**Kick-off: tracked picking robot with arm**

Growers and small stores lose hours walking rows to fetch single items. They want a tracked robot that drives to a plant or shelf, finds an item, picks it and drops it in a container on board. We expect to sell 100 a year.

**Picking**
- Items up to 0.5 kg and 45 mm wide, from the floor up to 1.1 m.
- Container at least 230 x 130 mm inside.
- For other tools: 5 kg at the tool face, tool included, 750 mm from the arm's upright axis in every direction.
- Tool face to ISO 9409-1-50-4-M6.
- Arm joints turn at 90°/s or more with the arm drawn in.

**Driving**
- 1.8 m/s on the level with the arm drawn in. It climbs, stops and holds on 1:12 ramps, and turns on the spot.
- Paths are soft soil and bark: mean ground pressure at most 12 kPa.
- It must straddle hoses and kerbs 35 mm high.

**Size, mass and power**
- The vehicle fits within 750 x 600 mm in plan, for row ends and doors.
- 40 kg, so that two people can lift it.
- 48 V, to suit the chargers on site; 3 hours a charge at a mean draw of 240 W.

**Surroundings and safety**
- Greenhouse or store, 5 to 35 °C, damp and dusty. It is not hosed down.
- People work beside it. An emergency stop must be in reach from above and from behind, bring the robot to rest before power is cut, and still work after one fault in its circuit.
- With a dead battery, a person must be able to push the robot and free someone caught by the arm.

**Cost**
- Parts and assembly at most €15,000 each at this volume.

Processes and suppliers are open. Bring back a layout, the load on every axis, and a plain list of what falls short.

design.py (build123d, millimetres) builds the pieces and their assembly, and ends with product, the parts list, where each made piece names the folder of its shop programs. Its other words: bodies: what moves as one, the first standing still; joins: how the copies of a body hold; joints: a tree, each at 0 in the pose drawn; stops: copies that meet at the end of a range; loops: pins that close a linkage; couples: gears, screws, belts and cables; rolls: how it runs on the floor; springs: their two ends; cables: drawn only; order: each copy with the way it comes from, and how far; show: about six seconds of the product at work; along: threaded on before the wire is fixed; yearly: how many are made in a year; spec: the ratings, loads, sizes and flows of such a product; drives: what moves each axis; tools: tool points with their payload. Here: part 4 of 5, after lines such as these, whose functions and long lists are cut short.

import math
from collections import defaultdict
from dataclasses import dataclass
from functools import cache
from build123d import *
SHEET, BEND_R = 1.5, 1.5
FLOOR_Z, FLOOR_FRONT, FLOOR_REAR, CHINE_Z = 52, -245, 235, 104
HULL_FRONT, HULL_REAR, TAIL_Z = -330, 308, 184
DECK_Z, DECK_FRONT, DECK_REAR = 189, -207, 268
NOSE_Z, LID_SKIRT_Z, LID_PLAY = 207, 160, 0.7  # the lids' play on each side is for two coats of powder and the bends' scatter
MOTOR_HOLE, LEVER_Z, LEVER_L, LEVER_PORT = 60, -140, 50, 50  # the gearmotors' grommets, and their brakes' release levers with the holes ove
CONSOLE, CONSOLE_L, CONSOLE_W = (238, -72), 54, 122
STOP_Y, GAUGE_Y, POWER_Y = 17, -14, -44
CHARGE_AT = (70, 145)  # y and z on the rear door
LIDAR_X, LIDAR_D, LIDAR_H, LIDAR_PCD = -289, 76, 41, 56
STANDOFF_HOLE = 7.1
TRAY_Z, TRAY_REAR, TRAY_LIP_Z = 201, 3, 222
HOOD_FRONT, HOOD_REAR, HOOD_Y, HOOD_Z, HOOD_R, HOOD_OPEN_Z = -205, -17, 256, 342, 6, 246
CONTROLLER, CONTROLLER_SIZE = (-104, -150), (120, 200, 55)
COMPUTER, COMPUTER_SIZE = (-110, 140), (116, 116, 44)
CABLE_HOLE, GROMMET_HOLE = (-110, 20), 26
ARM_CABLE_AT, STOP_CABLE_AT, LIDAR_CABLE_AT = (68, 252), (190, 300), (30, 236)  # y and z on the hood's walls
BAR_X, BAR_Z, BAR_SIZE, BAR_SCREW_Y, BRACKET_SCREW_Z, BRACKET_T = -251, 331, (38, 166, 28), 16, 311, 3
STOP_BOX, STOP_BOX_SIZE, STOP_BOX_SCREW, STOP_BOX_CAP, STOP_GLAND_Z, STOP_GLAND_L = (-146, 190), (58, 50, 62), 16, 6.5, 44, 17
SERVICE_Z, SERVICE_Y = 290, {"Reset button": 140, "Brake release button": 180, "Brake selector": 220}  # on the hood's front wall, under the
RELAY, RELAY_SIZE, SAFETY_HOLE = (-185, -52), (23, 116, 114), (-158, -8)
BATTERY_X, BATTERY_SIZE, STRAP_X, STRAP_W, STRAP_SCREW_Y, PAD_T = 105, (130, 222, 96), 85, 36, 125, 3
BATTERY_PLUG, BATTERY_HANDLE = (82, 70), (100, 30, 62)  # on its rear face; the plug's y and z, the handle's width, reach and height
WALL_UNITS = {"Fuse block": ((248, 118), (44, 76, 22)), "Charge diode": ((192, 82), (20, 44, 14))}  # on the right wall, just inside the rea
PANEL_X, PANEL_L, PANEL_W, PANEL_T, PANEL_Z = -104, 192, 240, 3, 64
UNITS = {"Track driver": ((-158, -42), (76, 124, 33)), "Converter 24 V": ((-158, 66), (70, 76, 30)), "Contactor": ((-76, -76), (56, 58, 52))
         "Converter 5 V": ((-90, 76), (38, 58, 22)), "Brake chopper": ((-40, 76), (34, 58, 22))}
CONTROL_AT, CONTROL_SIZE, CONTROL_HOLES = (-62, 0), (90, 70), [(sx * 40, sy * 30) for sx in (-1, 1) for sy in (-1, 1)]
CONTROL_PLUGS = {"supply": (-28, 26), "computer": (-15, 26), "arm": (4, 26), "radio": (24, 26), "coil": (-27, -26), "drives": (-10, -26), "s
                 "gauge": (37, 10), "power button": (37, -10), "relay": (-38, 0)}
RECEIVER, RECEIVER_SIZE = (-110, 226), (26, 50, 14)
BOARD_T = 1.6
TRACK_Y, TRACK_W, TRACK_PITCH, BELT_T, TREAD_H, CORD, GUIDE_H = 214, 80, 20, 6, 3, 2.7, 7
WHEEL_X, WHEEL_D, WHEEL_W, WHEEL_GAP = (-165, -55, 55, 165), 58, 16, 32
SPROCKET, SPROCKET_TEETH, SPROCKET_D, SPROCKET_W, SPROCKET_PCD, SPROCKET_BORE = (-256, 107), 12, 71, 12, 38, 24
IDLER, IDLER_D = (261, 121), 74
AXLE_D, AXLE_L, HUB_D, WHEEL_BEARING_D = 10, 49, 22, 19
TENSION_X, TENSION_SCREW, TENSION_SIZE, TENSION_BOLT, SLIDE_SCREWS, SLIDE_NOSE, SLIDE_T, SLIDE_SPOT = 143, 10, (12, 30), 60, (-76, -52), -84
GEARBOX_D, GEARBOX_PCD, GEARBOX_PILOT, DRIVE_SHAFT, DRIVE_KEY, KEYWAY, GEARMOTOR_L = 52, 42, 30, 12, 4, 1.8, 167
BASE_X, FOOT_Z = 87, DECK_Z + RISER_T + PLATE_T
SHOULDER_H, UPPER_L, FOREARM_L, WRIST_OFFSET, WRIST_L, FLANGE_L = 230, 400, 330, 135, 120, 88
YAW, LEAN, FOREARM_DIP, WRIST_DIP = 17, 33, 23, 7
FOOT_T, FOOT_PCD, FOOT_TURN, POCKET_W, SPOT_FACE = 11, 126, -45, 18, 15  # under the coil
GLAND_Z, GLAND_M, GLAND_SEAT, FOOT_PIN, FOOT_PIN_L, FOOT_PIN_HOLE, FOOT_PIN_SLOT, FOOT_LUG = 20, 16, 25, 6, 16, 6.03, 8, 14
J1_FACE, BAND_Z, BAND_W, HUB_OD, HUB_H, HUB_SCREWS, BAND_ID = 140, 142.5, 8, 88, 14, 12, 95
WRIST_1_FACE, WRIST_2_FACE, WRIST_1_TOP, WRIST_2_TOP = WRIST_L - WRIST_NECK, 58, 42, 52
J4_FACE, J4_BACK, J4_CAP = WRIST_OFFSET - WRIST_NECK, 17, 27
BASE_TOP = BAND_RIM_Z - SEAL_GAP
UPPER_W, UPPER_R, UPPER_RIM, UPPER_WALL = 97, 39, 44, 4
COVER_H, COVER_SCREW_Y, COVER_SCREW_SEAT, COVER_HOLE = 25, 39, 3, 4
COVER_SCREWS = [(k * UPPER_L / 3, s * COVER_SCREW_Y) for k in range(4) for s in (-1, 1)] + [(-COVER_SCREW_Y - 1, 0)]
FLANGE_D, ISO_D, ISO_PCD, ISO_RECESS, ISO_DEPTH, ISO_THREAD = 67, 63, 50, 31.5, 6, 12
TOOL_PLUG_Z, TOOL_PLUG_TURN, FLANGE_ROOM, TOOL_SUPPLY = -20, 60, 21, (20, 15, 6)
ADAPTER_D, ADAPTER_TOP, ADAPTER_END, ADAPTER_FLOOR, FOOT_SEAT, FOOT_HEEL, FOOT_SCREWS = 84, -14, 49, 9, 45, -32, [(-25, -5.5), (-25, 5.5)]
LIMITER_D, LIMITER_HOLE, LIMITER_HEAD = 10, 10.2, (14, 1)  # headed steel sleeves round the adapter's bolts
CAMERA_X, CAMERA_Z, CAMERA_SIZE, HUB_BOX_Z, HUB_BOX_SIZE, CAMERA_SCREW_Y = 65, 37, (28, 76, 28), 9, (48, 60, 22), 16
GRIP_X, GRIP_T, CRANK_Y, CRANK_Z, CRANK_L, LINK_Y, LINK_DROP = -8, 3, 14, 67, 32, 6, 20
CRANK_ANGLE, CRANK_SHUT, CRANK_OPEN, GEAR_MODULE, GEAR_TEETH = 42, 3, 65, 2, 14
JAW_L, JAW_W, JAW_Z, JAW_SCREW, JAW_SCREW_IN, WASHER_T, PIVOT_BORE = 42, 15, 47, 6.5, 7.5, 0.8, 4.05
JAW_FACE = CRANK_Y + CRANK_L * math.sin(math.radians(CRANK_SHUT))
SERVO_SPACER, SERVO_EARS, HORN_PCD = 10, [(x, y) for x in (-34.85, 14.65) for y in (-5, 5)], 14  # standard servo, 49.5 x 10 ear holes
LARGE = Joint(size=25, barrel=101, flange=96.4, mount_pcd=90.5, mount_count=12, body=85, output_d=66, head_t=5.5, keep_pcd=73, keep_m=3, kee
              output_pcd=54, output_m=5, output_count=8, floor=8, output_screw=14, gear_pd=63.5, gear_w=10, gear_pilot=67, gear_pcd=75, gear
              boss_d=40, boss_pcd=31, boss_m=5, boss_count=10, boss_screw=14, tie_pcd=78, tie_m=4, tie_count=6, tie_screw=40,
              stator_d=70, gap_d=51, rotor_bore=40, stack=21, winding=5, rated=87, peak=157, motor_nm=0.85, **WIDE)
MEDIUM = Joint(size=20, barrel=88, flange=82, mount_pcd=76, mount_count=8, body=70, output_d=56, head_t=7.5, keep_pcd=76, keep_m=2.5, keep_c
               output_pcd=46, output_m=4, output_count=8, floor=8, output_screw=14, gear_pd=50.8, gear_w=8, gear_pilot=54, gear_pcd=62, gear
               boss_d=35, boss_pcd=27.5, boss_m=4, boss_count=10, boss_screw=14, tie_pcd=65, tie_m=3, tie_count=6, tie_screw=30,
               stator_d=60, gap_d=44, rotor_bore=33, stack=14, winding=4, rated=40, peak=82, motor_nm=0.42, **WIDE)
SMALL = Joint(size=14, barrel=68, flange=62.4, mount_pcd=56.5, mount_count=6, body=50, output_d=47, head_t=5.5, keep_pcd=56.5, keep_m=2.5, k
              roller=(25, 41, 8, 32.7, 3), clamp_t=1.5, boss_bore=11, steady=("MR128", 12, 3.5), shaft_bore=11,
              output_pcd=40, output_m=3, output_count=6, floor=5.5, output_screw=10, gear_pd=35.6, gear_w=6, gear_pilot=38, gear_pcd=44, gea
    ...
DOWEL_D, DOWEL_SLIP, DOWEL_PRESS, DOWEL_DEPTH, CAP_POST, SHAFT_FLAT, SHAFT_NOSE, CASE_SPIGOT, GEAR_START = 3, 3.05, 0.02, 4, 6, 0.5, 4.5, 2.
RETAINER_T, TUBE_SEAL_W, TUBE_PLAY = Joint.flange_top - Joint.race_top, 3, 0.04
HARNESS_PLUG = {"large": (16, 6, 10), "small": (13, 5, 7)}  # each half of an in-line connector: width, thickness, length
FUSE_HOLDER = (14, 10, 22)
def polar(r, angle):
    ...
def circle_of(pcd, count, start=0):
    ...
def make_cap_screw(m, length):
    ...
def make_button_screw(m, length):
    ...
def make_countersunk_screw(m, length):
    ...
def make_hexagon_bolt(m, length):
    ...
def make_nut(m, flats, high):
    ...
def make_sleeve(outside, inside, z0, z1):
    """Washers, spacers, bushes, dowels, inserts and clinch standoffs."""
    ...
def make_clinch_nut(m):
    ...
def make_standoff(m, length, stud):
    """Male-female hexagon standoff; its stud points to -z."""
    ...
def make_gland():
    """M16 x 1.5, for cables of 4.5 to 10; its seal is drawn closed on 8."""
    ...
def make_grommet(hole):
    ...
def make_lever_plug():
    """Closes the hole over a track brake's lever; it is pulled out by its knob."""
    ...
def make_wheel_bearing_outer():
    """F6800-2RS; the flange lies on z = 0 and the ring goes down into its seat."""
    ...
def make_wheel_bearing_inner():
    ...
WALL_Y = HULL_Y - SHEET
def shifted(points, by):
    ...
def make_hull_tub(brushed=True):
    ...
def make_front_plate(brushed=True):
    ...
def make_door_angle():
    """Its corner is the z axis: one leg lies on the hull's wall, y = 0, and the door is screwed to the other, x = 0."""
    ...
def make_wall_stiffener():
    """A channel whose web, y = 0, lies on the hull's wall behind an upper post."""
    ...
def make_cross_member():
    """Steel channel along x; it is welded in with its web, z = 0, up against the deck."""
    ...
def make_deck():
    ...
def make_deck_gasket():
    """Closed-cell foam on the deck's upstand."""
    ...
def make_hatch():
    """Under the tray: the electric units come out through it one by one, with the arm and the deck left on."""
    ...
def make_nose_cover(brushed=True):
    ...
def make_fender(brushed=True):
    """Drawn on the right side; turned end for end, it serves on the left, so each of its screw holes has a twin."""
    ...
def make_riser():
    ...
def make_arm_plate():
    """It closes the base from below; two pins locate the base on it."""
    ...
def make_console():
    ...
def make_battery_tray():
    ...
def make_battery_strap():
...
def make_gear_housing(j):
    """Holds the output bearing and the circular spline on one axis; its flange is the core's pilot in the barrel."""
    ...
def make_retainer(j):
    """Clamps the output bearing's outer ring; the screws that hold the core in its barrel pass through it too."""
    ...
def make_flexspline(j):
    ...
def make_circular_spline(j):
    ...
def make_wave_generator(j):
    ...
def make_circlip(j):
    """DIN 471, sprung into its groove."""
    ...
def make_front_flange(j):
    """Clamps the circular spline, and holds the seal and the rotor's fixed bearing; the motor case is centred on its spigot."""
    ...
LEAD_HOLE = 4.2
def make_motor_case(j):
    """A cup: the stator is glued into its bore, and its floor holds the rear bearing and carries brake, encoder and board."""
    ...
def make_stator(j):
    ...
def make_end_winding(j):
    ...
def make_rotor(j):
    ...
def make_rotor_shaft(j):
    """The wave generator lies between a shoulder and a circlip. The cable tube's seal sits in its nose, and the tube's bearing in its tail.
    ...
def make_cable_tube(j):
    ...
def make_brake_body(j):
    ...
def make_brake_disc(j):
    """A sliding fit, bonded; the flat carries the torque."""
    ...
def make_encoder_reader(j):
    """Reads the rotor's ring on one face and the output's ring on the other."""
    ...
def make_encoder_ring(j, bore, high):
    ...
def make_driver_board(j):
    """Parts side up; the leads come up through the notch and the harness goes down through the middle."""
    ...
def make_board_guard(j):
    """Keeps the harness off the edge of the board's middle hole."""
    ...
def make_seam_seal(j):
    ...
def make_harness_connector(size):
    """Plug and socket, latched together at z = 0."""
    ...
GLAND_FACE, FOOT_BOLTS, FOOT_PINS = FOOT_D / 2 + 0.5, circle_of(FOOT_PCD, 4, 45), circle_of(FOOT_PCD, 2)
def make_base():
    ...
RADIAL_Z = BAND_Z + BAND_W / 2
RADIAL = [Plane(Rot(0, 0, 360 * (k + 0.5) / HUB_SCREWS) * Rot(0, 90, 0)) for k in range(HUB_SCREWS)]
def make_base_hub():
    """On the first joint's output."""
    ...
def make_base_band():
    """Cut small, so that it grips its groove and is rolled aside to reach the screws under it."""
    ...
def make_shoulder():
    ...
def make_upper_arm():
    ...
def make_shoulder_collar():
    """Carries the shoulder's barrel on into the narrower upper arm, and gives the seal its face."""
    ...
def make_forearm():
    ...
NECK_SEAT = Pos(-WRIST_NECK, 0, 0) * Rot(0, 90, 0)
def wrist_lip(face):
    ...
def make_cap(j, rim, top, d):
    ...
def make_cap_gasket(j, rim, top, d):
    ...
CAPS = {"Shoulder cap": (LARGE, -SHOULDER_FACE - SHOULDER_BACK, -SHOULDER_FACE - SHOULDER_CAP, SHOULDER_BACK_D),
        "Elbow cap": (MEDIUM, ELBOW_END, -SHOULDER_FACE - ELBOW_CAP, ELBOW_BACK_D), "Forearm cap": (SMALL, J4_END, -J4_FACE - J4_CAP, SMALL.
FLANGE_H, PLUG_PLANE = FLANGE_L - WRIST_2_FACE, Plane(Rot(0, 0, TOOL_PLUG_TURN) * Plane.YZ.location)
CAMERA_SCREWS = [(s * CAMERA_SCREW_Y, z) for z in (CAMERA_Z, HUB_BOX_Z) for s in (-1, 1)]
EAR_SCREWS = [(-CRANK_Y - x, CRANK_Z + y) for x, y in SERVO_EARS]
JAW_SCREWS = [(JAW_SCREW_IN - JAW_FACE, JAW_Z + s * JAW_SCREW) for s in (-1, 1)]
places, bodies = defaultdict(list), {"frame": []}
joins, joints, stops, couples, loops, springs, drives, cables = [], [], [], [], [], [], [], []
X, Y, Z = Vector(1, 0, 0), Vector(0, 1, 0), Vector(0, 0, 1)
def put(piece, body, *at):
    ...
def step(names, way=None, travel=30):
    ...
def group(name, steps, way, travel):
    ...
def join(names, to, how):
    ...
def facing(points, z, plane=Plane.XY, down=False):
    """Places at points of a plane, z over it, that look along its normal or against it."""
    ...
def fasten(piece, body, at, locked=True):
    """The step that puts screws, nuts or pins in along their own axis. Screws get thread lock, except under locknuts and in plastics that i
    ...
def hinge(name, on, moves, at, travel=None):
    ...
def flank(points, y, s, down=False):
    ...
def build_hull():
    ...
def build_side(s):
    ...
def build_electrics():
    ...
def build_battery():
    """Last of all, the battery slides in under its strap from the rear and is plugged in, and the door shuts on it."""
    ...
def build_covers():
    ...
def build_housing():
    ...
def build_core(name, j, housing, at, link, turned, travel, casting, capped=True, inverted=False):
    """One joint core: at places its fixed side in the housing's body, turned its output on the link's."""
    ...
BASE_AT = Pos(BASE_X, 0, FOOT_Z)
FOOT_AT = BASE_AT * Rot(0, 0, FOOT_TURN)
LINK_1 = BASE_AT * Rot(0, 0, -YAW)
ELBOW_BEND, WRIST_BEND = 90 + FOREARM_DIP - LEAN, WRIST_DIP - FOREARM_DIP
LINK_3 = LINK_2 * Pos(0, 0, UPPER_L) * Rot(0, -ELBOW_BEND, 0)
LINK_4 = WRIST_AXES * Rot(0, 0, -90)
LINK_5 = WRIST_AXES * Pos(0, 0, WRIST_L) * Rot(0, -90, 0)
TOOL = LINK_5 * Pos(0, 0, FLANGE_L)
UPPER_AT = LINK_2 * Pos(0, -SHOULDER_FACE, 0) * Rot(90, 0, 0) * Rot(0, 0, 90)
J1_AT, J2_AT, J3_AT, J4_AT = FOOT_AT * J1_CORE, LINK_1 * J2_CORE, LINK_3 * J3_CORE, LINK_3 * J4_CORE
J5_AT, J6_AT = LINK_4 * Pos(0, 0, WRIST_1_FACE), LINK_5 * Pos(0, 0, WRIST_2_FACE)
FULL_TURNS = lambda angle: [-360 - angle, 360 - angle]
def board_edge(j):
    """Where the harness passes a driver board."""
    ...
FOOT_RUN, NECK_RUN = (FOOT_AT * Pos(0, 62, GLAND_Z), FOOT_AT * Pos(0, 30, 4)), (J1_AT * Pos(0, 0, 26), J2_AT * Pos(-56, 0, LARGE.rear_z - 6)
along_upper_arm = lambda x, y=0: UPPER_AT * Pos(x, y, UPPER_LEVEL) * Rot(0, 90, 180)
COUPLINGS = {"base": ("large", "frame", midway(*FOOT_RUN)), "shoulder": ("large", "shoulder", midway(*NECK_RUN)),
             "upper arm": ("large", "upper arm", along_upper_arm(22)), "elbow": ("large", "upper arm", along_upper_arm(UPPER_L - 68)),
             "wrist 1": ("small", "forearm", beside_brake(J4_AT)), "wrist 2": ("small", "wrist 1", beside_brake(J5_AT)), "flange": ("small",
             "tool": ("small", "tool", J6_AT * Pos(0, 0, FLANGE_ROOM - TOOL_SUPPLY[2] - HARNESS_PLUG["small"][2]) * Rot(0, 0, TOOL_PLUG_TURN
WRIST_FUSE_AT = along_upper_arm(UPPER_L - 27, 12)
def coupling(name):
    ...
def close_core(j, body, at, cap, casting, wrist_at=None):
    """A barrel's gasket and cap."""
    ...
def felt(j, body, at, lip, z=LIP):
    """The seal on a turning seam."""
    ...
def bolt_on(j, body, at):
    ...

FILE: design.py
def build_arm():
    lateral, hub_at, elbow_at = Plane(UPPER_AT).z_dir, LINK_1 * Pos(0, 0, J1_FACE), UPPER_AT * Pos(UPPER_L, 0, 0)
    base = put("Base", "frame", FOOT_AT)
    # the first core is fitted and plugged in from below while the base is still on the bench
    foot = [step(base), step(put("Cable gland", "frame", FOOT_AT * flank([(0, GLAND_Z)], GLAND_FACE, 1)[0]), Plane(FOOT_AT).y_dir, 12)]
    foot += build_core("base", LARGE, "frame", J1_AT, "shoulder", hub_at, FULL_TURNS(-YAW), base, capped=False)
    foot += [step(coupling("base"), -Z), felt(LARGE, "frame", J1_AT, base, BASE_TOP - J1_FACE)]
    steps = group("base", foot, Z, 30) + [fasten("Cap screw M8x20", "frame", facing(FOOT_BOLTS, FOOT_T, FOOT_AT))]
    shoulder = put("Shoulder housing", "shoulder", LINK_1)
    steps += [step(put("Base hub", "shoulder", hub_at), Z, 15), bolt_on(LARGE, "shoulder", hub_at), step(coupling("shoulder"), Z)]
    turret = [step(shoulder)] + build_core("shoulder", LARGE, "shoulder", J2_AT, "upper arm", UPPER_AT, [-180 - LEAN, 180 - LEAN], shoulder)
    steps += group("shoulder", turret + close_core(LARGE, "shoulder", J2_AT, "Shoulder cap", shoulder) + [felt(LARGE, "shoulder", J2_AT, shoulder)], Z, 50)
    steps += [fasten("Countersunk screw M3x10", "shoulder", facing([(-RADIAL_Z, 0)], BAND_ID / 2, LINK_1 * plane.location)) for plane in RADIAL]
    steps += [{"put": put("Base band", "shoulder", LINK_1 * Pos(0, 0, BAND_Z)), "in_place": "opened"}]
    join(["Base band-1"], shoulder, "press")  # stretched on, like a rubber ring
    shell = put("Upper arm shell", "upper arm", UPPER_AT)
    steps += group("upper arm", [step(shell), step(join(put("Shoulder collar", "upper arm", UPPER_AT), shell, "glue"), -lateral, 15)], lateral, 15) + [bolt_on(LARGE, "upper arm", UPPER_AT)]
    forearm = put("Forearm", "forearm", LINK_3)
    fore = [step(forearm)] + build_core("elbow", MEDIUM, "forearm", J3_AT, "upper arm", elbow_at, [-160 - ELBOW_BEND, 160 - ELBOW_BEND], forearm, inverted=True)
    fore += close_core(MEDIUM, "forearm", J3_AT, "Elbow cap", forearm) + [felt(MEDIUM, "forearm", J3_AT, forearm)]
    fore += build_core("wrist 1", SMALL, "forearm", J4_AT, "wrist 1", LINK_4 * NECK_SEAT, FULL_TURNS(WRIST_BEND), forearm)
    fore += [step(coupling("wrist 1"), -lateral)] + close_core(SMALL, "forearm", J4_AT, "Forearm cap", forearm) + [felt(SMALL, "forearm", J4_AT, forearm)]
    cover_at = UPPER_AT * Pos(0, 0, UPPER_RIM)
    # connectors and fuse are joined over the upper arm's windows, and pushed in on their slack
    stowed = lambda names, by: {"put": names, "path": [[round(v, 4) for v in move] for move in (Plane(UPPER_AT).x_dir * by, lateral * 30)]}
    steps += group("forearm", fore, -lateral, 15) + [bolt_on(MEDIUM, "upper arm", elbow_at)]
    steps += [stowed(coupling("upper arm"), -22), stowed(coupling("elbow"), 68), stowed(put("Wrist fuse", "upper arm", WRIST_FUSE_AT), 27),
              step(put("Long cover", "upper arm", cover_at), lateral, 20), fasten("Black cap screw M3x10", "upper arm", facing(COVER_SCREWS, COVER_SCREW_SEAT, cover_at), False)]
    for body, place, name, at, link, turned in (("wrist 1", LINK_4, "wrist 2", J5_AT, "wrist 2", LINK_5 * NECK_SEAT), ("wrist 2", LINK_5, "flange", J6_AT, "tool", J6_AT)):
        wrist = put(f"{body.capitalize()} housing", body, place)
        steps += [step(wrist, Plane(place).x_dir, 15), bolt_on(SMALL, body, place * NECK_SEAT)] + build_core(name, SMALL, body, at, link, turned, FULL_TURNS(0), wrist)
        steps += [step(coupling(name), -Plane(at).z_dir)] + close_core(SMALL, body, at, f"{body.capitalize()} cover", wrist, place) + ([felt(SMALL, body, at, wrist)] if body == "wrist 1" else [])
    out, plug_at = Plane(TOOL).z_dir, TOOL * PLUG_PLANE.location
    band, flange = join(put("Flange ring", "wrist 2", J6_AT * Pos(0, 0, wrist_lip(WRIST_2_FACE))), wrist, "glue"), put("Tool flange", "tool", J6_AT)
    supply = join(put("Tool supply", "tool", J6_AT * Pos(0, 0, FLANGE_ROOM - TOOL_SUPPLY[2])), flange, "glue")
    port = [step(flange), step(supply, -out, 30), step(join(coupling("tool"), supply, "glue"), -out, 30),
            step(put("Tool plug", "tool", *facing([(0, TOOL_PLUG_Z)], FLANGE_D / 2, plug_at)), Plane(plug_at).z_dir, 12)]
    return steps + [step(band, out, 15), felt(SMALL, "wrist 2", J6_AT, band)] + group("tool flange", port, out, 15) + [bolt_on(SMALL, "tool", J6_AT)]


def build_tool():
    out, ahead, across = Plane(TOOL).z_dir, Plane(TOOL).x_dir, TOOL * Plane.YZ.location
    adapter, back = put("Tool adapter", "tool", TOOL), GRIP_X - GRIP_T
    layer = back - WASHER_T - GRIP_T
    steps = group("adapter", [step(adapter), step(join(put("Insert M3", "tool", *facing(FOOT_SCREWS, FOOT_SEAT, TOOL)), adapter, "press"), out, 20),
                              step(join(put("Insert M3", "tool", *facing(CAMERA_SCREWS, CAMERA_X, across)), adapter, "press"), ahead, 10),
                              step(join(put("Compression limiter", "tool", *facing(circle_of(ISO_PCD, 4, 45), 0, TOOL)), adapter, "glue"), out, 50)], out, 20)
    steps += [fasten("Cap screw M6x20", "tool", facing(circle_of(ISO_PCD, 4, 45), ADAPTER_FLOOR + LIMITER_HEAD[1], TOOL)),
              step(put("Wrist camera", "tool", TOOL * Pos(CAMERA_X, 0, CAMERA_Z)) + put("Tool hub box", "tool", TOOL * Pos(CAMERA_X, 0, HUB_BOX_Z)), ahead, 10),
              fasten("Black cap screw M3x16", "tool", facing(CAMERA_SCREWS, CAMERA_X + 12, across), False)]
    servo_at = TOOL * Plane((GRIP_X + SERVO_SPACER + 2.5, -CRANK_Y, CRANK_Z), (0, -1, 0), (-1, 0, 0)).location
    servo = put("Gripper servo case", "tool", servo_at) + put("Gripper servo output", "left crank", servo_at * Rot(0, 0, 90 - CRANK_ANGLE))
    grip = [step(put("Gripper frame", "tool", TOOL)), fasten("Servo spacer", "tool", facing(EAR_SCREWS, GRIP_X, across)), step(servo, ahead, 25),
            fasten("Black cap screw M3x16", "tool", facing(EAR_SCREWS, GRIP_X + SERVO_SPACER + 2.5, across))]
    cranks, jaws = [], []
    for s, word in ((-1, "left"), (1, "right")):
        swing = Rot(0, 0, 90 - s * CRANK_ANGLE)
        crank_at, link_at = (across * Pos(s * y, z, layer) * swing for y, z in ((CRANK_Y, CRANK_Z), (LINK_Y, CRANK_Z + LINK_DROP)))
        tips = [at * Pos(CRANK_L, 0, 0) for at in (crank_at, link_at)]
        crank, link, finger = (f"{word} {what}" for what in ("crank", "link", "finger"))
        finger_at = Plane((tips[0] * Pos(0, 0, 1.5 * GRIP_T + WASHER_T)).position, Plane(TOOL).y_dir * s, ahead * s).location
        roots = [link_at] + [crank_at] * (s > 0)
        cranks += put("Servo crank" if s < 0 else "Follower crank", crank, crank_at)
        grip += [step(put("Nylon washer", "tool", *[at * Pos(0, 0, GRIP_T) for at in roots]), -ahead, 10), step(cranks[-1:] + put("Gripper link", link, link_at), -ahead, 10),
                 fasten("Shoulder screw", "tool", [at * Pos(0, 0, -0.2) * Rot(180, 0, 0) for at in roots])]
        if s < 0:
            grip += [fasten("Black button screw M3x6", crank, facing(circle_of(HORN_PCD, 2, 90), 0, crank_at, True))]
        pads = put("Jaw", finger, *[finger_at * Pos(-JAW_FACE, JAW_Z, 0) * Rot(turn, 0, 0) * Pos(0, 0, GRIP_T / 2) for turn in (90 - 90 * s, 90 + 90 * s)])
        bolts = [Plane((finger_at * Pos(*p)).position, out, ahead).location for p in JAW_SCREWS]
        grip += [step(put("Nylon washer", finger, *[at * Pos(0, 0, GRIP_T) for at in tips]), ahead, 10)]
        grip += group(finger, [step(put("Finger", finger, finger_at)), step(pads[:1], ahead, 10), step(pads[1:], -ahead, 10),
                               fasten("Black cap screw M3x10", finger, [at * Rot(180, 0, 0) * Pos(0, 0, GRIP_T / 2 + SHEET) for at in bolts], False),
                               fasten("Locknut M3", finger, [at * Pos(0, 0, GRIP_T / 2 + SHEET) for at in bolts])], out, 60)
        grip += [fasten("Shoulder screw", finger, [at * Pos(0, 0, -0.2) * Rot(180, 0, 0) for at in tips])]
        hinge("gripper" if s < 0 else crank, "tool", crank, crank_at, [CRANK_SHUT - CRANK_ANGLE, CRANK_OPEN - CRANK_ANGLE] if s < 0 else None)
        hinge(link, "tool", link, link_at)
        hinge(finger, crank, finger, tips[0])
        loops.append({"between": [finger, link], "at": list(tips[1].position), "axis": list(ahead)})
        jaws += pads[:1]
    couples.append({"follows": "right crank", "drive": "gripper", "ratio": -1, "between": cranks[::-1]})
    drives.append({"joint": "gripper", "by": servo, "rated": 1.15, "peak": 3.5, "speed": 370})
    return steps + group("gripper", grip, out, 40) + [fasten("Black cap screw M3x8", "tool", facing(FOOT_SCREWS, FOOT_SEAT + GRIP_T, TOOL))]


order = build_hull() + build_side(-1) + build_side(1) + build_electrics() + build_covers() + build_arm() + build_housing() + build_tool() + build_battery()


# ---------------------------------------------------------------- cables
BLACK_LEAD, RED_LEAD, GREY_LEAD, WHITE_LEAD, BLUE_LEAD = "black rubber", "#a01818 rubber", "#8c8c90 rubber", "#f2f2f2 plastic", "#3c4670 rubber"

MAIN_D, TRUNK_D, WRIST_TRUNK_D, SPUR_D, PAIR_D = 4.3, 2.2, 1.5, 1.3, 1.8  # 6, 1.5, 0.75 and 0.5 mm2, and two or three twisted cores of 0.14 mm2


def on(body, at, *points):
    return [(body, (at * Pos(*p)).position) for p in points]


def lay(d, finish, through):
    cables.append({"d": d, "finish": finish, "through": [[body, [round(v, 2) for v in p], [round(v, 4) for v in way.normalized()]] for body, p, way in through]})


def lead(d, finish, corners):
    """Straight runs from corner to corner, with bends of about four diameters' radius."""
    points = [p for _, p in corners]
    through = [(corners[0][0], points[0], points[1] - points[0])]
    for (body, here), before, after in zip(corners[1:], points, points[2:]):
        a, b = here - before, after - here
        turn, u, v = math.radians(a.get_angle(b)), a.normalized(), b.normalized()
        reach = min(4.1 * d * math.tan(turn / 2), (here - through[-1][1]).length, b.length)
        crest = [(body, here + (v - u).normalized() * reach * math.tan(turn / 4), u + v)] if turn > 1.2 else []
        for point in [(body, here - u * reach, u), *crest, (body, here + v * reach, v)]:
            through += [point] * ((point[1] - through[-1][1]).length > 0.8)
    last = (corners[-1][0], points[-1], points[-1] - points[-2])
    lay(d, finish, through[:len(through) - ((last[1] - through[-1][1]).length < 0.8)] + [last])


def loop(d, finish, points):
    """A cable that hangs in a free curve through its points."""
    p = [point for _, point in points]
    lay(d, finish, [(body, here, (after - here).normalized() + (here - before).normalized() if 0 < k < len(p) - 1 else after - before)
                    for k, ((body, here), before, after) in enumerate(zip(points, p[:1] + p, p[1:] + p[-1:]))])


def socket(j, k, aside=0):
    return j.sockets[k][0] + aside, -j.sockets[k][1], j.board_z - BOARD_T - 1.6


def wire_core(j, body, at):
    """The leads of a joint's motor, brake and encoders, up through the notch in its driver board."""
    over, thick = j.board_z - BOARD_T - 6, j is not SMALL
    for d, finish, x, y, z, end in ((2.8 if thick else 1.6, RED_LEAD, -j.lead_r, 0, j.case_end + 1, socket(j, 1)),
                                    (1, BLACK_LEAD, -j.lead_r - 1.9, -1.3, j.rear_z - j.brake_h + 1, socket(j, 1, -4 * thick)),
                                    (1.2, GREY_LEAD, -j.lead_r - 0.5, 3.6, j.reader_z - BOARD_T, socket(j, 2))):
        lead(d, finish, on(body, at, (x, y, z), (x, y, over), end))


def over_board(j, body, at, z):
    """The harness's way from the link's hollow at z, past the edge of the driver board, and over its splice to the hollow shaft."""
    x, over = board_edge(j), j.board_z - BOARD_T - 7
    return on(body, at, (x, 0, z), (x, 0, over), (x / 2, 0, over), (0, 0, over))


def strand(way, turn, spread):
    """One of the loose strands round a way: turn is its place in the bundle, spread its distance from the middle."""
    runs = [(b - a).normalized() for (_, a), (_, b) in zip(way, way[1:])]
    aside, corners = Plane((0, 0, 0), z_dir=runs[0]).x_dir.rotate(Axis((0, 0, 0), runs[0]), turn), []
    if len(runs) > 1:
        aside = runs[0].cross(runs[1]).normalized().rotate(Axis((0, 0, 0), runs[0]), turn)
    for (body, point), a, b in zip(way, runs[:1] + runs, runs + runs[-1:]):
        mitre = aside - a * (aside.dot(a + b) / a.dot(a + b))
        corners.append((body, point + mitre * spread))
        aside = mitre - b * mitre.dot(b)
    return corners


def wire_arm():
    """Each lead has four loose strands of fine wire, without a jacket, so that they lay round each other when a joint turns: plus, minus, the camera's pair, and CAN with the brake rail."""
    cores = (LARGE, "frame", J1_AT), (LARGE, "shoulder", J2_AT), (MEDIUM, "forearm", J3_AT), (SMALL, "forearm", J4_AT), (SMALL, "wrist 1", J5_AT), (SMALL, "wrist 2", J6_AT)
    passes = [over_board(*core, z) for core, z in zip(cores, (0, LARGE.rear_z - 6, MEDIUM.rear_z - 5, 20 - J4_FACE, 6 - WRIST_1_FACE, -WRIST_2_FACE))]
    plug, run = lambda r: (*polar(r, TOOL_PLUG_TURN), TOOL_PLUG_Z), lambda body, at: on(body, at, (0, 0, 0))
    back = lambda name, s, x=0: on(*COUPLINGS[name][1:], (x, 0, s * HARNESS_PLUG[COUPLINGS[name][0]][2]))
    mouth_of = lambda core, k: on(*core[1:], socket(core[0], k))
    ways = [(None, on("frame", FOOT_AT, (0, GLAND_FACE - 4, GLAND_Z)) + run("frame", FOOT_RUN[0]) + back("base", -1)),
            (0, back("base", 1) + run("frame", FOOT_RUN[1]) + passes[0][2:] + run("shoulder", NECK_RUN[0]) + back("shoulder", -1)),
            (1, back("shoulder", 1) + run("shoulder", NECK_RUN[1]) + passes[1] + run("upper arm", along_upper_arm(0)) + back("upper arm", -1)),
            (None, back("upper arm", 1) + back("elbow", -1)),
            (2, back("elbow", 1) + run("upper arm", along_upper_arm(UPPER_L)) + passes[2][::-1] + on("forearm", LINK_3, (0, 13, 44), (0, -16, 90)) + passes[3][:1] + back("wrist 1", -1)),
            (3, back("wrist 1", 1) + passes[3][1:] + on("wrist 1", J4_AT, (0, 0, SMALL.floor)) + passes[4][:1] + back("wrist 2", -1)),
            (4, back("wrist 2", 1) + passes[4][1:] + passes[5][:1] + back("flange", -1)),
            (5, back("flange", 1) + passes[5][1:] + back("tool", -1))]
    for n, way in ways:
        wrist, elbow = n in (3, 4, 5), n == 2
        red, black, data, bus = (strand(way, turn, 1.3 if wrist else 1.85 if elbow else 1.6) for turn in (45, 135, 225, 315))
        splice = 0 if n is None else way.index(passes[n][2])
        lead(PAIR_D, BLUE_LEAD, data)
        for finish, trunk in ((RED_LEAD, red), (BLACK_LEAD, black)):
            lead(WRIST_TRUNK_D if wrist else TRUNK_D, finish, trunk[:splice + 1] if elbow else trunk)
            if splice:
                lead(SPUR_D, finish, [trunk[splice]] + mouth_of(cores[n], 0))
        for part in (bus[:splice] + mouth_of(cores[n], 3), mouth_of(cores[n], 3) + bus[splice + 1:]) if splice else (bus,):
            lead(PAIR_D, GREY_LEAD, part)
        if elbow:  # the wrists' thinner plus has its own fuse, and passes the elbow in the middle of the bundle
            fused = lambda *levels: on("upper arm", WRIST_FUSE_AT, *[(0, 0, z) for z in levels])
            lead(TRUNK_D, RED_LEAD, way[:1] + fused(-FUSE_HOLDER[2] / 2 - 6, -FUSE_HOLDER[2] / 2))
            lead(WRIST_TRUNK_D, RED_LEAD, fused(FUSE_HOLDER[2] / 2, FUSE_HOLDER[2] / 2 + 5) + way[1:])
            lead(WRIST_TRUNK_D, BLACK_LEAD, black[splice:])
    for core in cores:
        wire_core(*core)
    outlet = on("tool", TOOL, plug(FLANGE_D / 2 - 8))
    lead(PAIR_D, RED_LEAD, on("tool", J6_AT, (*polar(7, TOOL_PLUG_TURN), FLANGE_ROOM - TOOL_SUPPLY[2])) + on("tool", TOOL, plug(12)) + outlet)
    for finish in (BLUE_LEAD, GREY_LEAD):
        lead(PAIR_D, finish, back("tool", 0.3, -HARNESS_PLUG["small"][1] / 2) + outlet)
    box, side_y = CAMERA_X + HUB_BOX_SIZE[0], -HUB_BOX_SIZE[1] / 2
    loop(3.4, BLUE_LEAD, on("tool", TOOL, plug(56), plug(62), (46, 64, -17), (64, 52, -11), (77, 22, -7), (102, 0, -7), (130, -14, -4), (148, -22, 3), (154, -25, 17), (145, -24, 30),
                            (130, -21, 28), (box, -18, HUB_BOX_Z + 2)))
    loop(3.4, WHITE_LEAD, on("tool", TOOL, (73, side_y, HUB_BOX_Z + 2), (75, -44, 10), (83, -58, 14), (89, -63, 25), (88, -59, 36), (84, -49, CAMERA_Z + 3), (81, -CAMERA_SIZE[1] / 2, CAMERA_Z + 2)))
    loop(PAIR_D, BLACK_LEAD, on("tool", TOOL, (107, -20, -2), (107, -20, -9), (100, -12, -21), (85, -2, -26), (73, 2, -22), (69, 1, -14), (73, -2, -7), (81, -5, -8), (84, -6, -15),
                                (78, -2, -20), (68, 14, -17), (58, 46, -15), (46, 62, -19), (35, 60, -21), plug(56)))
    for finish, dz in ((RED_LEAD, 0), (BLACK_LEAD, 1.4)):
        loop(1.3, finish, on("tool", TOOL, (70, side_y, 2 + dz), (69, side_y - 4, 2 + dz), (64, -39, 4 + dz), (56, -39, 10 + dz), (44, -31, 27 + dz), (38, -30, 47 + dz), (31, -32, 59 + dz), (27, -28, 63 + dz), (27, -24, 63 + dz)))


# the arm cable's spare length lies in coils on the base: turns from its back, height over the plate, how far the turn is tipped, and its distance from the base
COIL = [(0, 4.6, 0, 7), (1, 4.6, 0, 8), (1.25, 20, 8, 6), (1.5, 26, 14, 5.5), (2.5, 35, 13, 5.5), (6.5, 71, 6, 4.6), (7, 70, 5, 12), (7.6, 58, 7, 14), (8.6, 47, 6, 14), (9, 46, 3, 15)]
BASE_SIDE = [(0, 73), (21, 72), (30, 67.5), (44, 58.5), (56, 54.2), (90, 51.6)]


def between(rows, t):
    a, b = next(pair for pair in zip(rows, rows[1:]) if t <= pair[1][0])
    return [u + (v - u) * (t - a[0]) / (b[0] - a[0]) for u, v in zip(a[1:], b[1:])]


def coil_point(turns):
    angle, (middle, tip, off) = 90 + 360 * turns, between(COIL, turns)
    z = middle + polar(tip, angle - 45)[0]
    return *polar(between(BASE_SIDE, z)[0] + off, angle), z

def wire_chassis():
    fixed = lambda *points: on("frame", Location(), *points)
    strip = lambda name, k=0: (UNITS[name][0][0] + k, UNITS[name][0][1], PANEL_Z + PANEL_T + UNITS[name][1][2])
    up = lambda p, z: (p[0], p[1], z)
    jumper = lambda d, finish, a, b, z: lead(d, finish, fixed(a, up(a, z), up(b, z), b))
    board = lambda k: (CONTROL_AT[0] + CONTROL_PLUGS[k][0], CONTROL_AT[1] + CONTROL_PLUGS[k][1], PANEL_Z + PANEL_T + CAP_POST + BOARD_T + 7)
    controller = lambda dx, z=226: (CONTROLLER[0] + dx, CONTROLLER[1] + CONTROLLER_SIZE[1] / 2 + CASE_SOCKETS, z)
    computer = lambda dx, z=224: (COMPUTER[0] + dx, COMPUTER[1] - COMPUTER_SIZE[1] / 2 - CASE_SOCKETS, z)
    hole = lambda k, z: (*shifted([polar(6.5, 360 * k / 7) if k < 7 else (0, 0)], CABLE_HOLE)[0], z)
    rising = lambda start, k, z: [start, up(start, z), hole(k, z + 8)]
    into = lambda end, k: [hole(k, end[2]), (end[0], end[1] + (22 if end[1] < CABLE_HOLE[1] else -22), end[2]), end]
    (fuse_x, fuse_z), (fuse_h, _, fuse_t) = WALL_UNITS["Fuse block"]
    fused = lambda dx, side=1: (fuse_x + dx, WALL_Y - 10, fuse_z + side * fuse_h / 2)
    diode = lambda dx: (WALL_UNITS["Charge diode"][0][0] + dx, WALL_Y - 6, WALL_UNITS["Charge diode"][0][1] + WALL_UNITS["Charge diode"][1][0] / 2)
    # Power. All leads leave the fuse block along the wall, clear of the battery's way; unplugged, the battery's pigtail is hung out of the door.
    x, y, z = BATTERY_X + BATTERY_SIZE[0] / 2 + 16, BATTERY_PLUG[0], FLOOR_Z + 2 * SHEET + BATTERY_PLUG[1]
    for finish, k in ((RED_LEAD, -4), (BLACK_LEAD, 4)):
        end = fused(21 + k)
        lead(MAIN_D, finish, fixed((x, y - k, z), (end[0], y - k, z), (end[0], y - k, 170), up(end, 170), end))
    for finish, dx, lane, end in ((RED_LEAD, -25, 118, strip("Contactor", 20)), (RED_LEAD, -17, 124, strip("Contactor", 12)), (BLACK_LEAD, -9, 130, strip("Track driver", 28))):
        lead(MAIN_D, finish, fixed(fused(dx), up(fused(dx), 163), (190, lane, 163), (lane - 140, lane, 163), up(end, 158), end))
    # the charge lead has slack for the door to be drawn right out and laid down; it passes under the fuse block, and unplugs at the diode
    (diode_x, diode_z), (_, diode_l, _) = WALL_UNITS["Charge diode"]
    y, z = CHARGE_AT
    lead(4.5, BLACK_LEAD, fixed((HULL_REAR - 14, y, z), (274, y, z), (274, -40, z - 8), (274, -40, 98), (268, 80, 90), (250, WALL_Y - 8, diode_z + 4), (diode_x + diode_l / 2 - 9, WALL_Y - 8, diode_z)))
    lead(4.5, BLACK_LEAD, fixed(diode(6), up(diode(6), fuse_z), (fuse_x - 29, WALL_Y - 8, fuse_z)))
    # brake rail: through the contactor's make contact, or the release button beside it, to the arm controller
    service = lambda name, deep=24: (HOOD_FRONT + deep, SERVICE_Y[name], SERVICE_Z)
    relay, passage, end = lambda dx: (RELAY[0] + dx, RELAY[1], TRAY_Z + RELAY_SIZE[2]), lambda dy, z: (SAFETY_HOLE[0], SAFETY_HOLE[1] + dy, z), strip("Contactor", 7)
    lead(2.2, RED_LEAD, fixed(fused(-1), up(fused(-1), 163), (190, 134.5, 163), (-4, 134.5, 163), up(end, 160), end))
    end = strip("Contactor", -4)
    lead(3, BLACK_LEAD, fixed(end, up(end, 166), passage(3, 166), passage(3, SERVICE_Z - 8), service("Brake release button", 44), service("Brake release button")))
    for name, deep, dx in (("Brake release button", 60, -6), ("Brake selector", 80, 16)):
        end = controller(dx, 240)
        lead(3, BLACK_LEAD, fixed(service(name), service(name, deep), (end[0], 10, SERVICE_Z), (end[0], end[1] + 18, end[2]), end))
    # safety relay
    lead(5, GREY_LEAD, fixed(relay(4), up(relay(4), 334), passage(-2, 334), passage(-2, 128), up(board("relay"), 128), board("relay")))
    lead(3, BLACK_LEAD, fixed(relay(-4), up(relay(-4), 330), (RELAY[0] + 8, 40, 330), service("Reset button", 38), service("Reset button")))
    jumper(MAIN_D, RED_LEAD, strip("Contactor", -20), strip("Track driver", 20), 138)
    jumper(3.5, BLACK_LEAD, strip("Track driver", 12), strip("Brake chopper"), 150)
    jumper(2.2, BLACK_LEAD, strip("Track driver", 33), strip("Converter 24 V", 30), 122)
    button, end = lambda dx, z=DECK_Z + SHEET - 24: (CONSOLE[0] + dx, CONSOLE[1] + POWER_Y - 3, z), strip("Converter 24 V", 24)
    lead(2.2, RED_LEAD, fixed(fused(7), up(fused(7), 162), (fused(14)[0], button(4)[1], 158), button(4, 157), button(4)))
    lead(2.2, RED_LEAD, fixed(button(-4), button(-4, 143), (14, button(-4)[1], 143), up(end, 143), end))
    jumper(3, BLACK_LEAD, strip("Converter 24 V", 16), strip("Converter 5 V", -10), 114)
    lead(MAIN_D, RED_LEAD, fixed(*rising(strip("Contactor", -10), 5, 152), *into(controller(-14), 5)))
    lead(MAIN_D, BLACK_LEAD, fixed(*rising(strip("Track driver", 4), 4, 146), *into(controller(-24), 4)))
    lead(3, BLACK_LEAD, fixed(*rising(strip("Converter 24 V", 6), 3, 150), *into(computer(-30), 3)))
    lead(3, BLACK_LEAD, fixed(*rising(strip("Converter 5 V", 8), 2, 150), *into(computer(-18), 2)))
    lead(3, BLACK_LEAD, fixed(computer(-42, 232), controller(-36, 232)))
    for s in (-1, 1):
        end, rear = strip("Track driver", 6 * s - 22), s * (TRACK_Y + MOTOR_FACE - GEARMOTOR_L)
        lead(6, BLACK_LEAD, fixed((SPROCKET[0], rear, SPROCKET[1]), (SPROCKET[0], s * 8, SPROCKET[1]), (SPROCKET[0] + 34, s * 8, 136 + 6 * s), up(end, 138 + 6 * s), end))
    # control board
    jumper(3, BLACK_LEAD, strip("Converter 24 V", -4), board("supply"), 122)
    jumper(3, BLACK_LEAD, strip("Contactor", 2), board("coil"), 132)
    jumper(3, GREY_LEAD, strip("Track driver", -6), board("drives"), 118)
    lead(3, GREY_LEAD, fixed(*rising(board("arm"), 6, 140), *into(controller(4), 6)))
    lead(3, GREY_LEAD, fixed(*rising(board("computer"), 1, 136), *into(computer(-4), 1)))
    top = TRAY_Z + RECEIVER_SIZE[2]
    lead(2.5, GREY_LEAD, fixed(*rising(board("radio"), 7, 132), hole(7, 262), (*RECEIVER, 262), (*RECEIVER, top)))
    for y, deep, plug, lane, z in ((STOP_Y, 24, "rear stop", -117, 155), (GAUGE_Y, 20, "gauge", -120.5, 157), (POWER_Y + 2, 24, "power button", -116, 149)):
        start = (CONSOLE[0], CONSOLE[1] + y, DECK_Z + SHEET - deep)
        lead(3, BLACK_LEAD, fixed(start, up(start, z), (196, lane, z), (14, lane, z), up(board(plug), z), board(plug)))
    gland, wall = (STOP_BOX[0] + STOP_BOX_SIZE[0] / 2, STOP_BOX[1], HOOD_Z + STOP_GLAND_Z), (HOOD_REAR, *STOP_CABLE_AT)
    inside = [(HOOD_REAR - 30, *STOP_CABLE_AT), hole(0, STOP_CABLE_AT[1] - 20), *rising(board("stop box"), 0, 144)[::-1]]
    lead(4.5, BLACK_LEAD, fixed(gland, (gland[0] + STOP_GLAND_L + 28, gland[1], gland[2]), (-36, gland[1], gland[2] - 14), (0, gland[1], HOOD_Z + 4), (14, gland[1], HOOD_Z - 18), (8, *wall[1:]), *inside))
    # sensors
    y, z = LIDAR_CABLE_AT
    lead(3, BLACK_LEAD, fixed((LIDAR_X + LIDAR_D / 2 - 1, 0, NOSE_Z + 9), (-238, 0, NOSE_Z + 9), (-222, y - 2, z - 1), (-180, y - 2, z - 1), (computer(12)[0], y + 14, z - 6), computer(12, z - 6)))
    lead(3, BLACK_LEAD, fixed((BAR_X + BAR_SIZE[0] / 2, 45, BAR_Z + 14), (-219, 45, BAR_Z + 14), (-219, y + 2, z + 1), (-180, y + 2, z + 1), (computer(24)[0], y + 18, z - 4), computer(24, z - 4)))
    lead(4, GREY_LEAD, fixed(computer(38), controller(32)))
    # the arm's cable: gland, coils, hood, controller
    y, z = ARM_CABLE_AT
    loop(8, BLACK_LEAD, on("frame", FOOT_AT, (0, GLAND_FACE - 4, GLAND_Z), (0, GLAND_FACE + 26, GLAND_Z), (-3, 114, 19), (-14, 127, 16), (-32, 132, 12), (-50, 125, 9), (-64, 107, 7), (-77, 55, 4.6))
         + on("frame", BASE_AT, *[coil_point(k / 8) for k in range(1, 73)]) + fixed((BASE_X - 50, y + 3, z + 1), (HOOD_REAR + 10, y, z), (HOOD_REAR - 10, y, z), (-52, y - 9, z), (-62, y - 35, z - 3), (-60, 0, 242), (-60, -30, 238), controller(44, 238)))


wire_arm()
wire_chassis()

if __name__ == "__main__":
    assembly = Compound(children=[
        *[at * make_hull_tub() for at in places["Hull tub"]],  # Hull tub
        *[at * make_front_plate() for at in places["Front plate"]],  # Front plate
        *[at * make_battery_tray() for at in places["Battery tray"]],  # Battery tray
        *[at * make_cross_member() for at in places["Cross member"]],  # Cross member
        *[at * make_door_angle() for at in places["Door angle"]],  # Door angle
        *[at * make_wall_stiffener() for at in places["Wall stiffener"]],  # Wall stiffener
        *[at * make_clinch_nut(4) for at in places["Clinch nut M4"]],  # Clinch nut M4
        *[at * make_sleeve(STANDOFF_HOLE, 4, 0, 10) for at in places["Clinch standoff M4x10"]],  # Clinch standoff M4x10
        *[at * make_sleeve(STANDOFF_HOLE, 4, 0, 12) for at in places["Clinch standoff M4x12"]],  # Clinch standoff M4x12
        *[at * make_inner_plate(1) for at in places["Inner side plate left"]],  # Inner side plate left
        *[at * make_track() for at in places["Track"]],  # Track
        *[at * make_gearmotor_case() for at in places["Track gearmotor case"]],  # Track gearmotor case
        *[at * make_gearmotor_shaft() for at in places["Track gearmotor shaft"]],  # Track gearmotor shaft
        *[at * make_release_lever() for at in places["Track brake lever"]],  # Track brake lever
        *[at * make_countersunk_screw(4, 12) for at in places["Countersunk screw M4x12, thread lock"]],  # Countersunk screw M4x12, thread lock
        *[at * make_post() for at in places["Post"]],  # Post
        *[at * make_swing_arm() for at in places["Swing arm"]],  # Swing arm
        *[at * make_wheel_bearing_inner() for at in places["Wheel bearing inner ring"]],  # Wheel bearing inner ring
        *[at * make_wheel_bearing_outer() for at in places["Wheel bearing outer ring"]],  # Wheel bearing outer ring
        *[at * make_bearing_spacer() for at in places["Bearing spacer"]],  # Bearing spacer
        *[at * make_axle() for at in places["Axle"]],  # Axle
        *[at * make_wheel_hub() for at in places["Wheel hub"]],  # Wheel hub
        *[at * make_wheel(WHEEL_D) for at in places["Road wheel"]],  # Road wheel
        *[at * make_cap_screw(5, 10) for at in places["Cap screw M5x10, thread lock"]],  # Cap screw M5x10, thread lock
        *[at * make_spring() for at in places["Suspension spring"]],  # Suspension spring
        *[at * make_spring_seat() for at in places["Spring seat"]],  # Spring seat
        *[at * make_sleeve(AXLE_D + 2.05, AXLE_D + 0.03, -7.3, 7.3) for at in places["Pivot bush"]],  # Pivot bush
        *[at * make_idler_slide() for at in places["Idler slide"]],  # Idler slide
        *[at * make_wheel(IDLER_D) for at in places["Idler"]],  # Idler
        *[at * make_button_screw(5, 16) for at in places["Black button screw M5x16, thread lock"]],  # Black button screw M5x16, thread lock
        *[at * make_tension_block() for at in places["Tension block"]],  # Tension block
        *[at * make_button_screw(4, 16) for at in places["Button screw M4x16, thread lock"]],  # Button screw M4x16, thread lock
        *[at * make_nut(6, 10, 5.2) for at in places["Tension locknut"]],  # Tension locknut
        *[at * make_hexagon_bolt(6, TENSION_BOLT) for at in places["Tension bolt"]],  # Tension bolt
        *[at * make_outer_plate() for at in places["Outer side plate"]],  # Outer side plate
        *[at * make_button_screw(5, 10) for at in places["Button screw M5x10, thread lock"]],  # Button screw M5x10, thread lock
        *[at * make_cap_screw(4, 22) for at in places["Cap screw M4x22, thread lock"]],  # Cap screw M4x22, thread lock
        *[at * make_sprocket() for at in places["Sprocket"]],  # Sprocket
        *[at * make_sprocket_hub() for at in places["Sprocket hub"]],  # Sprocket hub
        *[at * make_sleeve(20, 4.3, 0, 1.5) for at in places["Shaft end washer"]],  # Shaft end washer
        *[at * make_button_screw(4, 12) for at in places["Black button screw M4x12, thread lock"]],  # Black button screw M4x12, thread lock
        *[at * make_cap_screw(6, 12) for at in places["Cap screw M6x12, thread lock"]],  # Cap screw M6x12, thread lock
        *[at * make_inner_plate(-1) for at in places["Inner side plate right"]],  # Inner side plate right
        *[at * make_electrics_panel() for at in places["Electrics panel"]],  # Electrics panel
        *[at * make_unit(UNITS["Track driver"][1]) for at in places["Track driver"]],  # Track driver
        *[at * make_unit(UNITS["Converter 24 V"][1]) for at in places["Converter 24 V"]],  # Converter 24 V
        *[at * make_unit(UNITS["Contactor"][1]) for at in places["Contactor"]],  # Contactor
        *[at * make_unit(WALL_UNITS["Fuse block"][1]) for at in places["Fuse block"]],  # Fuse block
        *[at * make_unit(WALL_UNITS["Charge diode"][1]) for at in places["Charge diode"]],  # Charge diode
        *[at * make_unit(UNITS["Converter 5 V"][1]) for at in places["Converter 5 V"]],  # Converter 5 V
        *[at * make_unit(UNITS["Brake chopper"][1]) for at in places["Brake chopper"]],  # Brake chopper
        *[at * make_button_screw(3, 6) for at in places["Button screw M3x6, thread lock"]],  # Button screw M3x6, thread lock
        *[at * make_standoff(3, 6, 6) for at in places["Standoff M3x6"]],  # Standoff M3x6
        *[at * make_control_board() for at in places["Control board"]],  # Control board
        *[at * make_battery_strap() for at in places["Battery strap"]],  # Battery strap
        *[at * make_battery_pad() for at in places["Battery pad"]],  # Battery pad
        *[at * make_button_screw(4, 8) for at in places["Button screw M4x8, thread lock"]],  # Button screw M4x8, thread lock
        *[at * make_button_screw(4, 6) for at in places["Button screw M4x6, thread lock"]],  # Button screw M4x6, thread lock
        *[at * make_deck() for at in places["Deck"]],  # Deck
        *[at * make_clinch_nut(3) for at in places["Clinch nut M3"]],  # Clinch nut M3
        *[at * make_hatch() for at in places["Hatch"]],  # Hatch
        *[at * make_deck_gasket() for at in places["Deck gasket"]],  # Deck gasket
        *[at * make_grommet(MOTOR_HOLE) for at in places["Grommet 60"]],  # Grommet 60
        *[at * make_sleeve(12, 6, 0, LID_PLAY) for at in places["Lid shim"]],  # Lid shim
        *[at * make_grommet(GROMMET_HOLE) for at in places["Grommet 26"]],  # Grommet 26
        *[at * make_nose_cover() for at in places["Nose cover"]],  # Nose cover
        *[at * make_lever_plug() for at in places["Lever plug"]],  # Lever plug
        *[at * make_lidar() for at in places["Lidar"]],  # Lidar
        *[at * make_button_screw(3, 6) for at in places["Button screw M3x6"]],  # Button screw M3x6
        *[at * make_fender() for at in places["Fender"]],  # Fender
        *[at * make_console() for at in places["Console"]],  # Console
        *[at * make_stop_body() for at in places["Rear stop button"]],  # Rear stop button
        *[at * make_mushroom() for at in places["Rear stop mushroom"]],  # Rear stop mushroom
        *[at * make_gauge() for at in places["Charge gauge"]],  # Charge gauge
        *[at * make_panel_fitting(18, 2.5, 24) for at in places["Power button"]],  # Power button
        *[at * make_nut(16, 19, 3) for at in places["Panel nut M16"]],  # Panel nut M16
        *[at * make_nut(22, 26, 3) for at in places["Panel nut M22"]],  # Panel nut M22
        *[at * make_riser() for at in places["Riser"]],  # Riser
        *[at * make_arm_plate() for at in places["Arm plate"]],  # Arm plate
        *[at * make_sleeve(FOOT_PIN, 0, 0, FOOT_PIN_L) for at in places["Dowel pin 6x16"]],  # Dowel pin 6x16
        *[at * make_base() for at in places["Base"]],  # Base
        *[at * make_cap_screw(8, 20) for at in places["Cap screw M8x20, thread lock"]],  # Cap screw M8x20, thread lock
        *[at * make_gland() for at in places["Cable gland"]],  # Cable gland
        *[at * make_motor_case(LARGE) for at in places["Motor case 25"]],  # Motor case 25
        *[at * make_rotor_shaft(LARGE) for at in places["Rotor shaft 25"]],  # Rotor shaft 25
        *[at * make_front_flange(LARGE) for at in places["Front flange 25"]],  # Front flange 25
        *[at * make_output_hub(LARGE) for at in places["Output hub 25"]],  # Output hub 25
        *[at * make_clamp_plate(LARGE) for at in places["Clamp plate 25"]],  # Clamp plate 25
        *[at * make_cable_tube(LARGE) for at in places["Cable tube 25"]],  # Cable tube 25
        *[at * make_stator(LARGE) for at in places["Motor stator 25"]],  # Motor stator 25
        *[at * make_rotor(LARGE) for at in places["Motor rotor 25"]],  # Motor rotor 25
        *[at * make_wave_generator(LARGE) for at in places["Wave generator 25"]],  # Wave generator 25
        *[at * make_flexspline(LARGE) for at in places["Flexspline 25"]],  # Flexspline 25
        *[at * make_sleeve(28.8, 25, 0, 7) for at in places["Bearing 6805 inner ring"]],  # Bearing 6805 inner ring
        *[at * make_sleeve(37, 29.2, 0, 7) for at in places["Bearing 6805 outer ring"]],  # Bearing 6805 outer ring
        *[at * make_output_bearing(LARGE.roller, False) for at in places["Output bearing inner ring large"]],  # Output bearing inner ring large
        *[at * make_output_bearing(LARGE.roller, True) for at in places["Output bearing outer ring large"]],  # Output bearing outer ring large
        *[at * make_sleeve(16.8, 15, 0, 4) for at in places["Bearing 6702 inner ring"]],  # Bearing 6702 inner ring
        *[at * make_sleeve(21, 17.2, 0, 4) for at in places["Bearing 6702 outer ring"]],  # Bearing 6702 outer ring
        *[at * make_sleeve(LARGE.steady[1], LARGE.tube[0] - TUBE_PLAY, -TUBE_SEAL_W, 0) for at in places["Tube seal large"]],  # Tube seal large
        *[at * make_harness_connector("large") for at in places["Harness connector large"]],  # Harness connector large
        *[at * make_sleeve(LARGE.seal[0], LARGE.bearing[1], LARGE.front_z + 0.3, LARGE.case_z + 0.3) for at in places["Shaft seal 25"]],  # Shaft seal 25
        *[at * make_end_winding(LARGE) for at in places["Motor winding 25"]],  # Motor winding 25
        *[at * make_sleeve(LARGE.bearing[2] - 0.3, LARGE.bearing[2] - 4, LARGE.rear_z + 1, LARGE.rear_z + 1.5) for at in places["Wave washer 25"]],  # Wave washer 25
        *[at * make_sleeve(LEAD_HOLE - 0.05, 3, 0, 5) for at in places["Lead bush"]],  # Lead bush
        *[at * make_gear_housing(LARGE) for at in places["Gear housing 25"]],  # Gear housing 25
        *[at * make_retainer(LARGE) for at in places["Bearing retainer 25"]],  # Bearing retainer 25
        *[at * make_circular_spline(LARGE) for at in places["Circular spline 25"]],  # Circular spline 25
        *[at * make_cap_screw(4, 25) for at in places["Cap screw M4x25, thread lock"]],  # Cap screw M4x25, thread lock
        *[at * make_cap_screw(4, 40) for at in places["Cap screw M4x40, thread lock"]],  # Cap screw M4x40, thread lock
        *[at * make_circlip(LARGE) for at in places["Circlip 24"]],  # Circlip 24
        *[at * make_board_guard(LARGE) for at in places["Harness guard large"]],  # Harness guard large
        *[at * make_brake_body(LARGE) for at in places["Brake 25"]],  # Brake 25
        *[at * make_brake_disc(LARGE) for at in places["Brake disc 25"]],  # Brake disc 25
        *[at * make_encoder_ring(LARGE, LARGE.bearing[1] + 0.05, 2.5) for at in places["Rotor encoder ring 25"]],  # Rotor encoder ring 25
        *[at * make_encoder_reader(LARGE) for at in places["Encoder reader 25"]],  # Encoder reader 25
        *[at * make_cap_screw(3, 22) for at in places["Cap screw M3x22, thread lock"]],  # Cap screw M3x22, thread lock
        *[at * make_encoder_ring(LARGE, LARGE.tube[2] + 0.04, 1.8) for at in places["Output encoder ring 25"]],  # Output encoder ring 25
        *[at * make_standoff(3, 23, 5) for at in places["Standoff M3x23"]],  # Standoff M3x23
        *[at * make_driver_board(LARGE) for at in places["Joint driver board large"]],  # Joint driver board large
        *[at * make_sleeve(DOWEL_D, 0, 0, 8) for at in places["Dowel pin 3x8"]],  # Dowel pin 3x8
        *[at * make_cap_screw(3, 14) for at in places["Cap screw M3x14, thread lock"]],  # Cap screw M3x14, thread lock
        *[at * make_shoulder() for at in places["Shoulder housing"]],  # Shoulder housing
        *[at * make_base_hub() for at in places["Base hub"]],  # Base hub
        *[at * make_cap_screw(5, 14) for at in places["Cap screw M5x14, thread lock"]],  # Cap screw M5x14, thread lock
        *[at * make_countersunk_screw(3, 10) for at in places["Countersunk screw M3x10, thread lock"]],  # Countersunk screw M3x10, thread lock
        *[at * make_base_band() for at in places["Base band"]],  # Base band
        *[at * make_cap(*CAPS["Shoulder cap"]) for at in places["Shoulder cap"]],  # Shoulder cap
        *[at * make_cap_gasket(*CAPS["Shoulder cap"]) for at in places["Shoulder cap gasket"]],  # Shoulder cap gasket
        *[at * make_cap_screw(3, 6) for at in places["Black cap screw M3x6"]],  # Black cap screw M3x6
        *[at * make_seam_seal(LARGE) for at in places["Seam seal 25"]],  # Seam seal 25
        *[at * make_upper_arm() for at in places["Upper arm shell"]],  # Upper arm shell
        *[at * make_shoulder_collar() for at in places["Shoulder collar"]],  # Shoulder collar
        *[at * make_forearm() for at in places["Forearm"]],  # Forearm
        *[at * make_motor_case(MEDIUM) for at in places["Motor case 20"]],  # Motor case 20
        *[at * make_rotor_shaft(MEDIUM) for at in places["Rotor shaft 20"]],  # Rotor shaft 20
        *[at * make_front_flange(MEDIUM) for at in places["Front flange 20"]],  # Front flange 20
        *[at * make_output_hub(MEDIUM) for at in places["Output hub 20"]],  # Output hub 20
        *[at * make_clamp_plate(MEDIUM) for at in places["Clamp plate 20"]],  # Clamp plate 20
        *[at * make_cable_tube(MEDIUM) for at in places["Cable tube 20"]],  # Cable tube 20
        *[at * make_stator(MEDIUM) for at in places["Motor stator 20"]],  # Motor stator 20
        *[at * make_rotor(MEDIUM) for at in places["Motor rotor 20"]],  # Motor rotor 20
        *[at * make_wave_generator(MEDIUM) for at in places["Wave generator 20"]],  # Wave generator 20
        *[at * make_flexspline(MEDIUM) for at in places["Flexspline 20"]],  # Flexspline 20
        *[at * make_sleeve(MEDIUM.seal[0], MEDIUM.bearing[1], MEDIUM.front_z + 0.3, MEDIUM.case_z + 0.3) for at in places["Shaft seal 20"]],  # Shaft seal 20
        *[at * make_end_winding(MEDIUM) for at in places["Motor winding 20"]],  # Motor winding 20
        *[at * make_sleeve(MEDIUM.bearing[2] - 0.3, MEDIUM.bearing[2] - 4, MEDIUM.rear_z + 1, MEDIUM.rear_z + 1.5) for at in places["Wave washer 20"]],  # Wave washer 20
        *[at * make_gear_housing(MEDIUM) for at in places["Gear housing 20"]],  # Gear housing 20
        *[at * make_retainer(MEDIUM) for at in places["Bearing retainer 20"]],  # Bearing retainer 20
        *[at * make_cap_screw(2.5, 5) for at in places["Cap screw M2.5x5, thread lock"]],  # Cap screw M2.5x5, thread lock
        *[at * make_circular_spline(MEDIUM) for at in places["Circular spline 20"]],  # Circular spline 20
        *[at * make_cap_screw(3, 20) for at in places["Cap screw M3x20, thread lock"]],  # Cap screw M3x20, thread lock
        *[at * make_cap_screw(3, 30) for at in places["Cap screw M3x30, thread lock"]],  # Cap screw M3x30, thread lock
        *[at * make_brake_body(MEDIUM) for at in places["Brake 20"]],  # Brake 20
        *[at * make_brake_disc(MEDIUM) for at in places["Brake disc 20"]],  # Brake disc 20
        *[at * make_encoder_ring(MEDIUM, MEDIUM.bearing[1] + 0.05, 2.5) for at in places["Rotor encoder ring 20"]],  # Rotor encoder ring 20
        *[at * make_encoder_reader(MEDIUM) for at in places["Encoder reader 20"]],  # Encoder reader 20
        *[at * make_encoder_ring(MEDIUM, MEDIUM.tube[2] + 0.04, 1.8) for at in places["Output encoder ring 20"]],  # Output encoder ring 20
        *[at * make_cap(*CAPS["Elbow cap"]) for at in places["Elbow cap"]],  # Elbow cap
        *[at * make_cap_gasket(*CAPS["Elbow cap"]) for at in places["Elbow cap gasket"]],  # Elbow cap gasket
        *[at * make_seam_seal(MEDIUM) for at in places["Seam seal 20"]],  # Seam seal 20

        *[at * make_motor_case(SMALL) for at in places["Motor case 14"]],  # Motor case 14
        *[at * make_rotor_shaft(SMALL) for at in places["Rotor shaft 14"]],  # Rotor shaft 14
        *[at * make_front_flange(SMALL) for at in places["Front flange 14"]],  # Front flange 14
        *[at * make_output_hub(SMALL) for at in places["Output hub 14"]],  # Output hub 14
        *[at * make_clamp_plate(SMALL) for at in places["Clamp plate 14"]],  # Clamp plate 14
        *[at * make_cable_tube(SMALL) for at in places["Cable tube 14"]],  # Cable tube 14
        *[at * make_stator(SMALL) for at in places["Motor stator 14"]],  # Motor stator 14
        *[at * make_rotor(SMALL) for at in places["Motor rotor 14"]],  # Motor rotor 14
        *[at * make_wave_generator(SMALL) for at in places["Wave generator 14"]],  # Wave generator 14
        *[at * make_flexspline(SMALL) for at in places["Flexspline 14"]],  # Flexspline 14
        *[at * make_sleeve(17.9, 15, 0, 5) for at in places["Bearing 6802 inner ring"]],  # Bearing 6802 inner ring
        *[at * make_sleeve(24, 18.3, 0, 5) for at in places["Bearing 6802 outer ring"]],  # Bearing 6802 outer ring
        *[at * make_output_bearing(SMALL.roller, False) for at in places["Output bearing inner ring small"]],  # Output bearing inner ring small
        *[at * make_output_bearing(SMALL.roller, True) for at in places["Output bearing outer ring small"]],  # Output bearing outer ring small
        *[at * make_sleeve(9.2, 8, 0, 3.5) for at in places["Bearing MR128 inner ring"]],  # Bearing MR128 inner ring
        *[at * make_sleeve(12, 9.6, 0, 3.5) for at in places["Bearing MR128 outer ring"]],  # Bearing MR128 outer ring
        *[at * make_sleeve(SMALL.steady[1], SMALL.tube[0] - TUBE_PLAY, -TUBE_SEAL_W, 0) for at in places["Tube seal small"]],  # Tube seal small
        *[at * make_harness_connector("small") for at in places["Harness connector small"]],  # Harness connector small
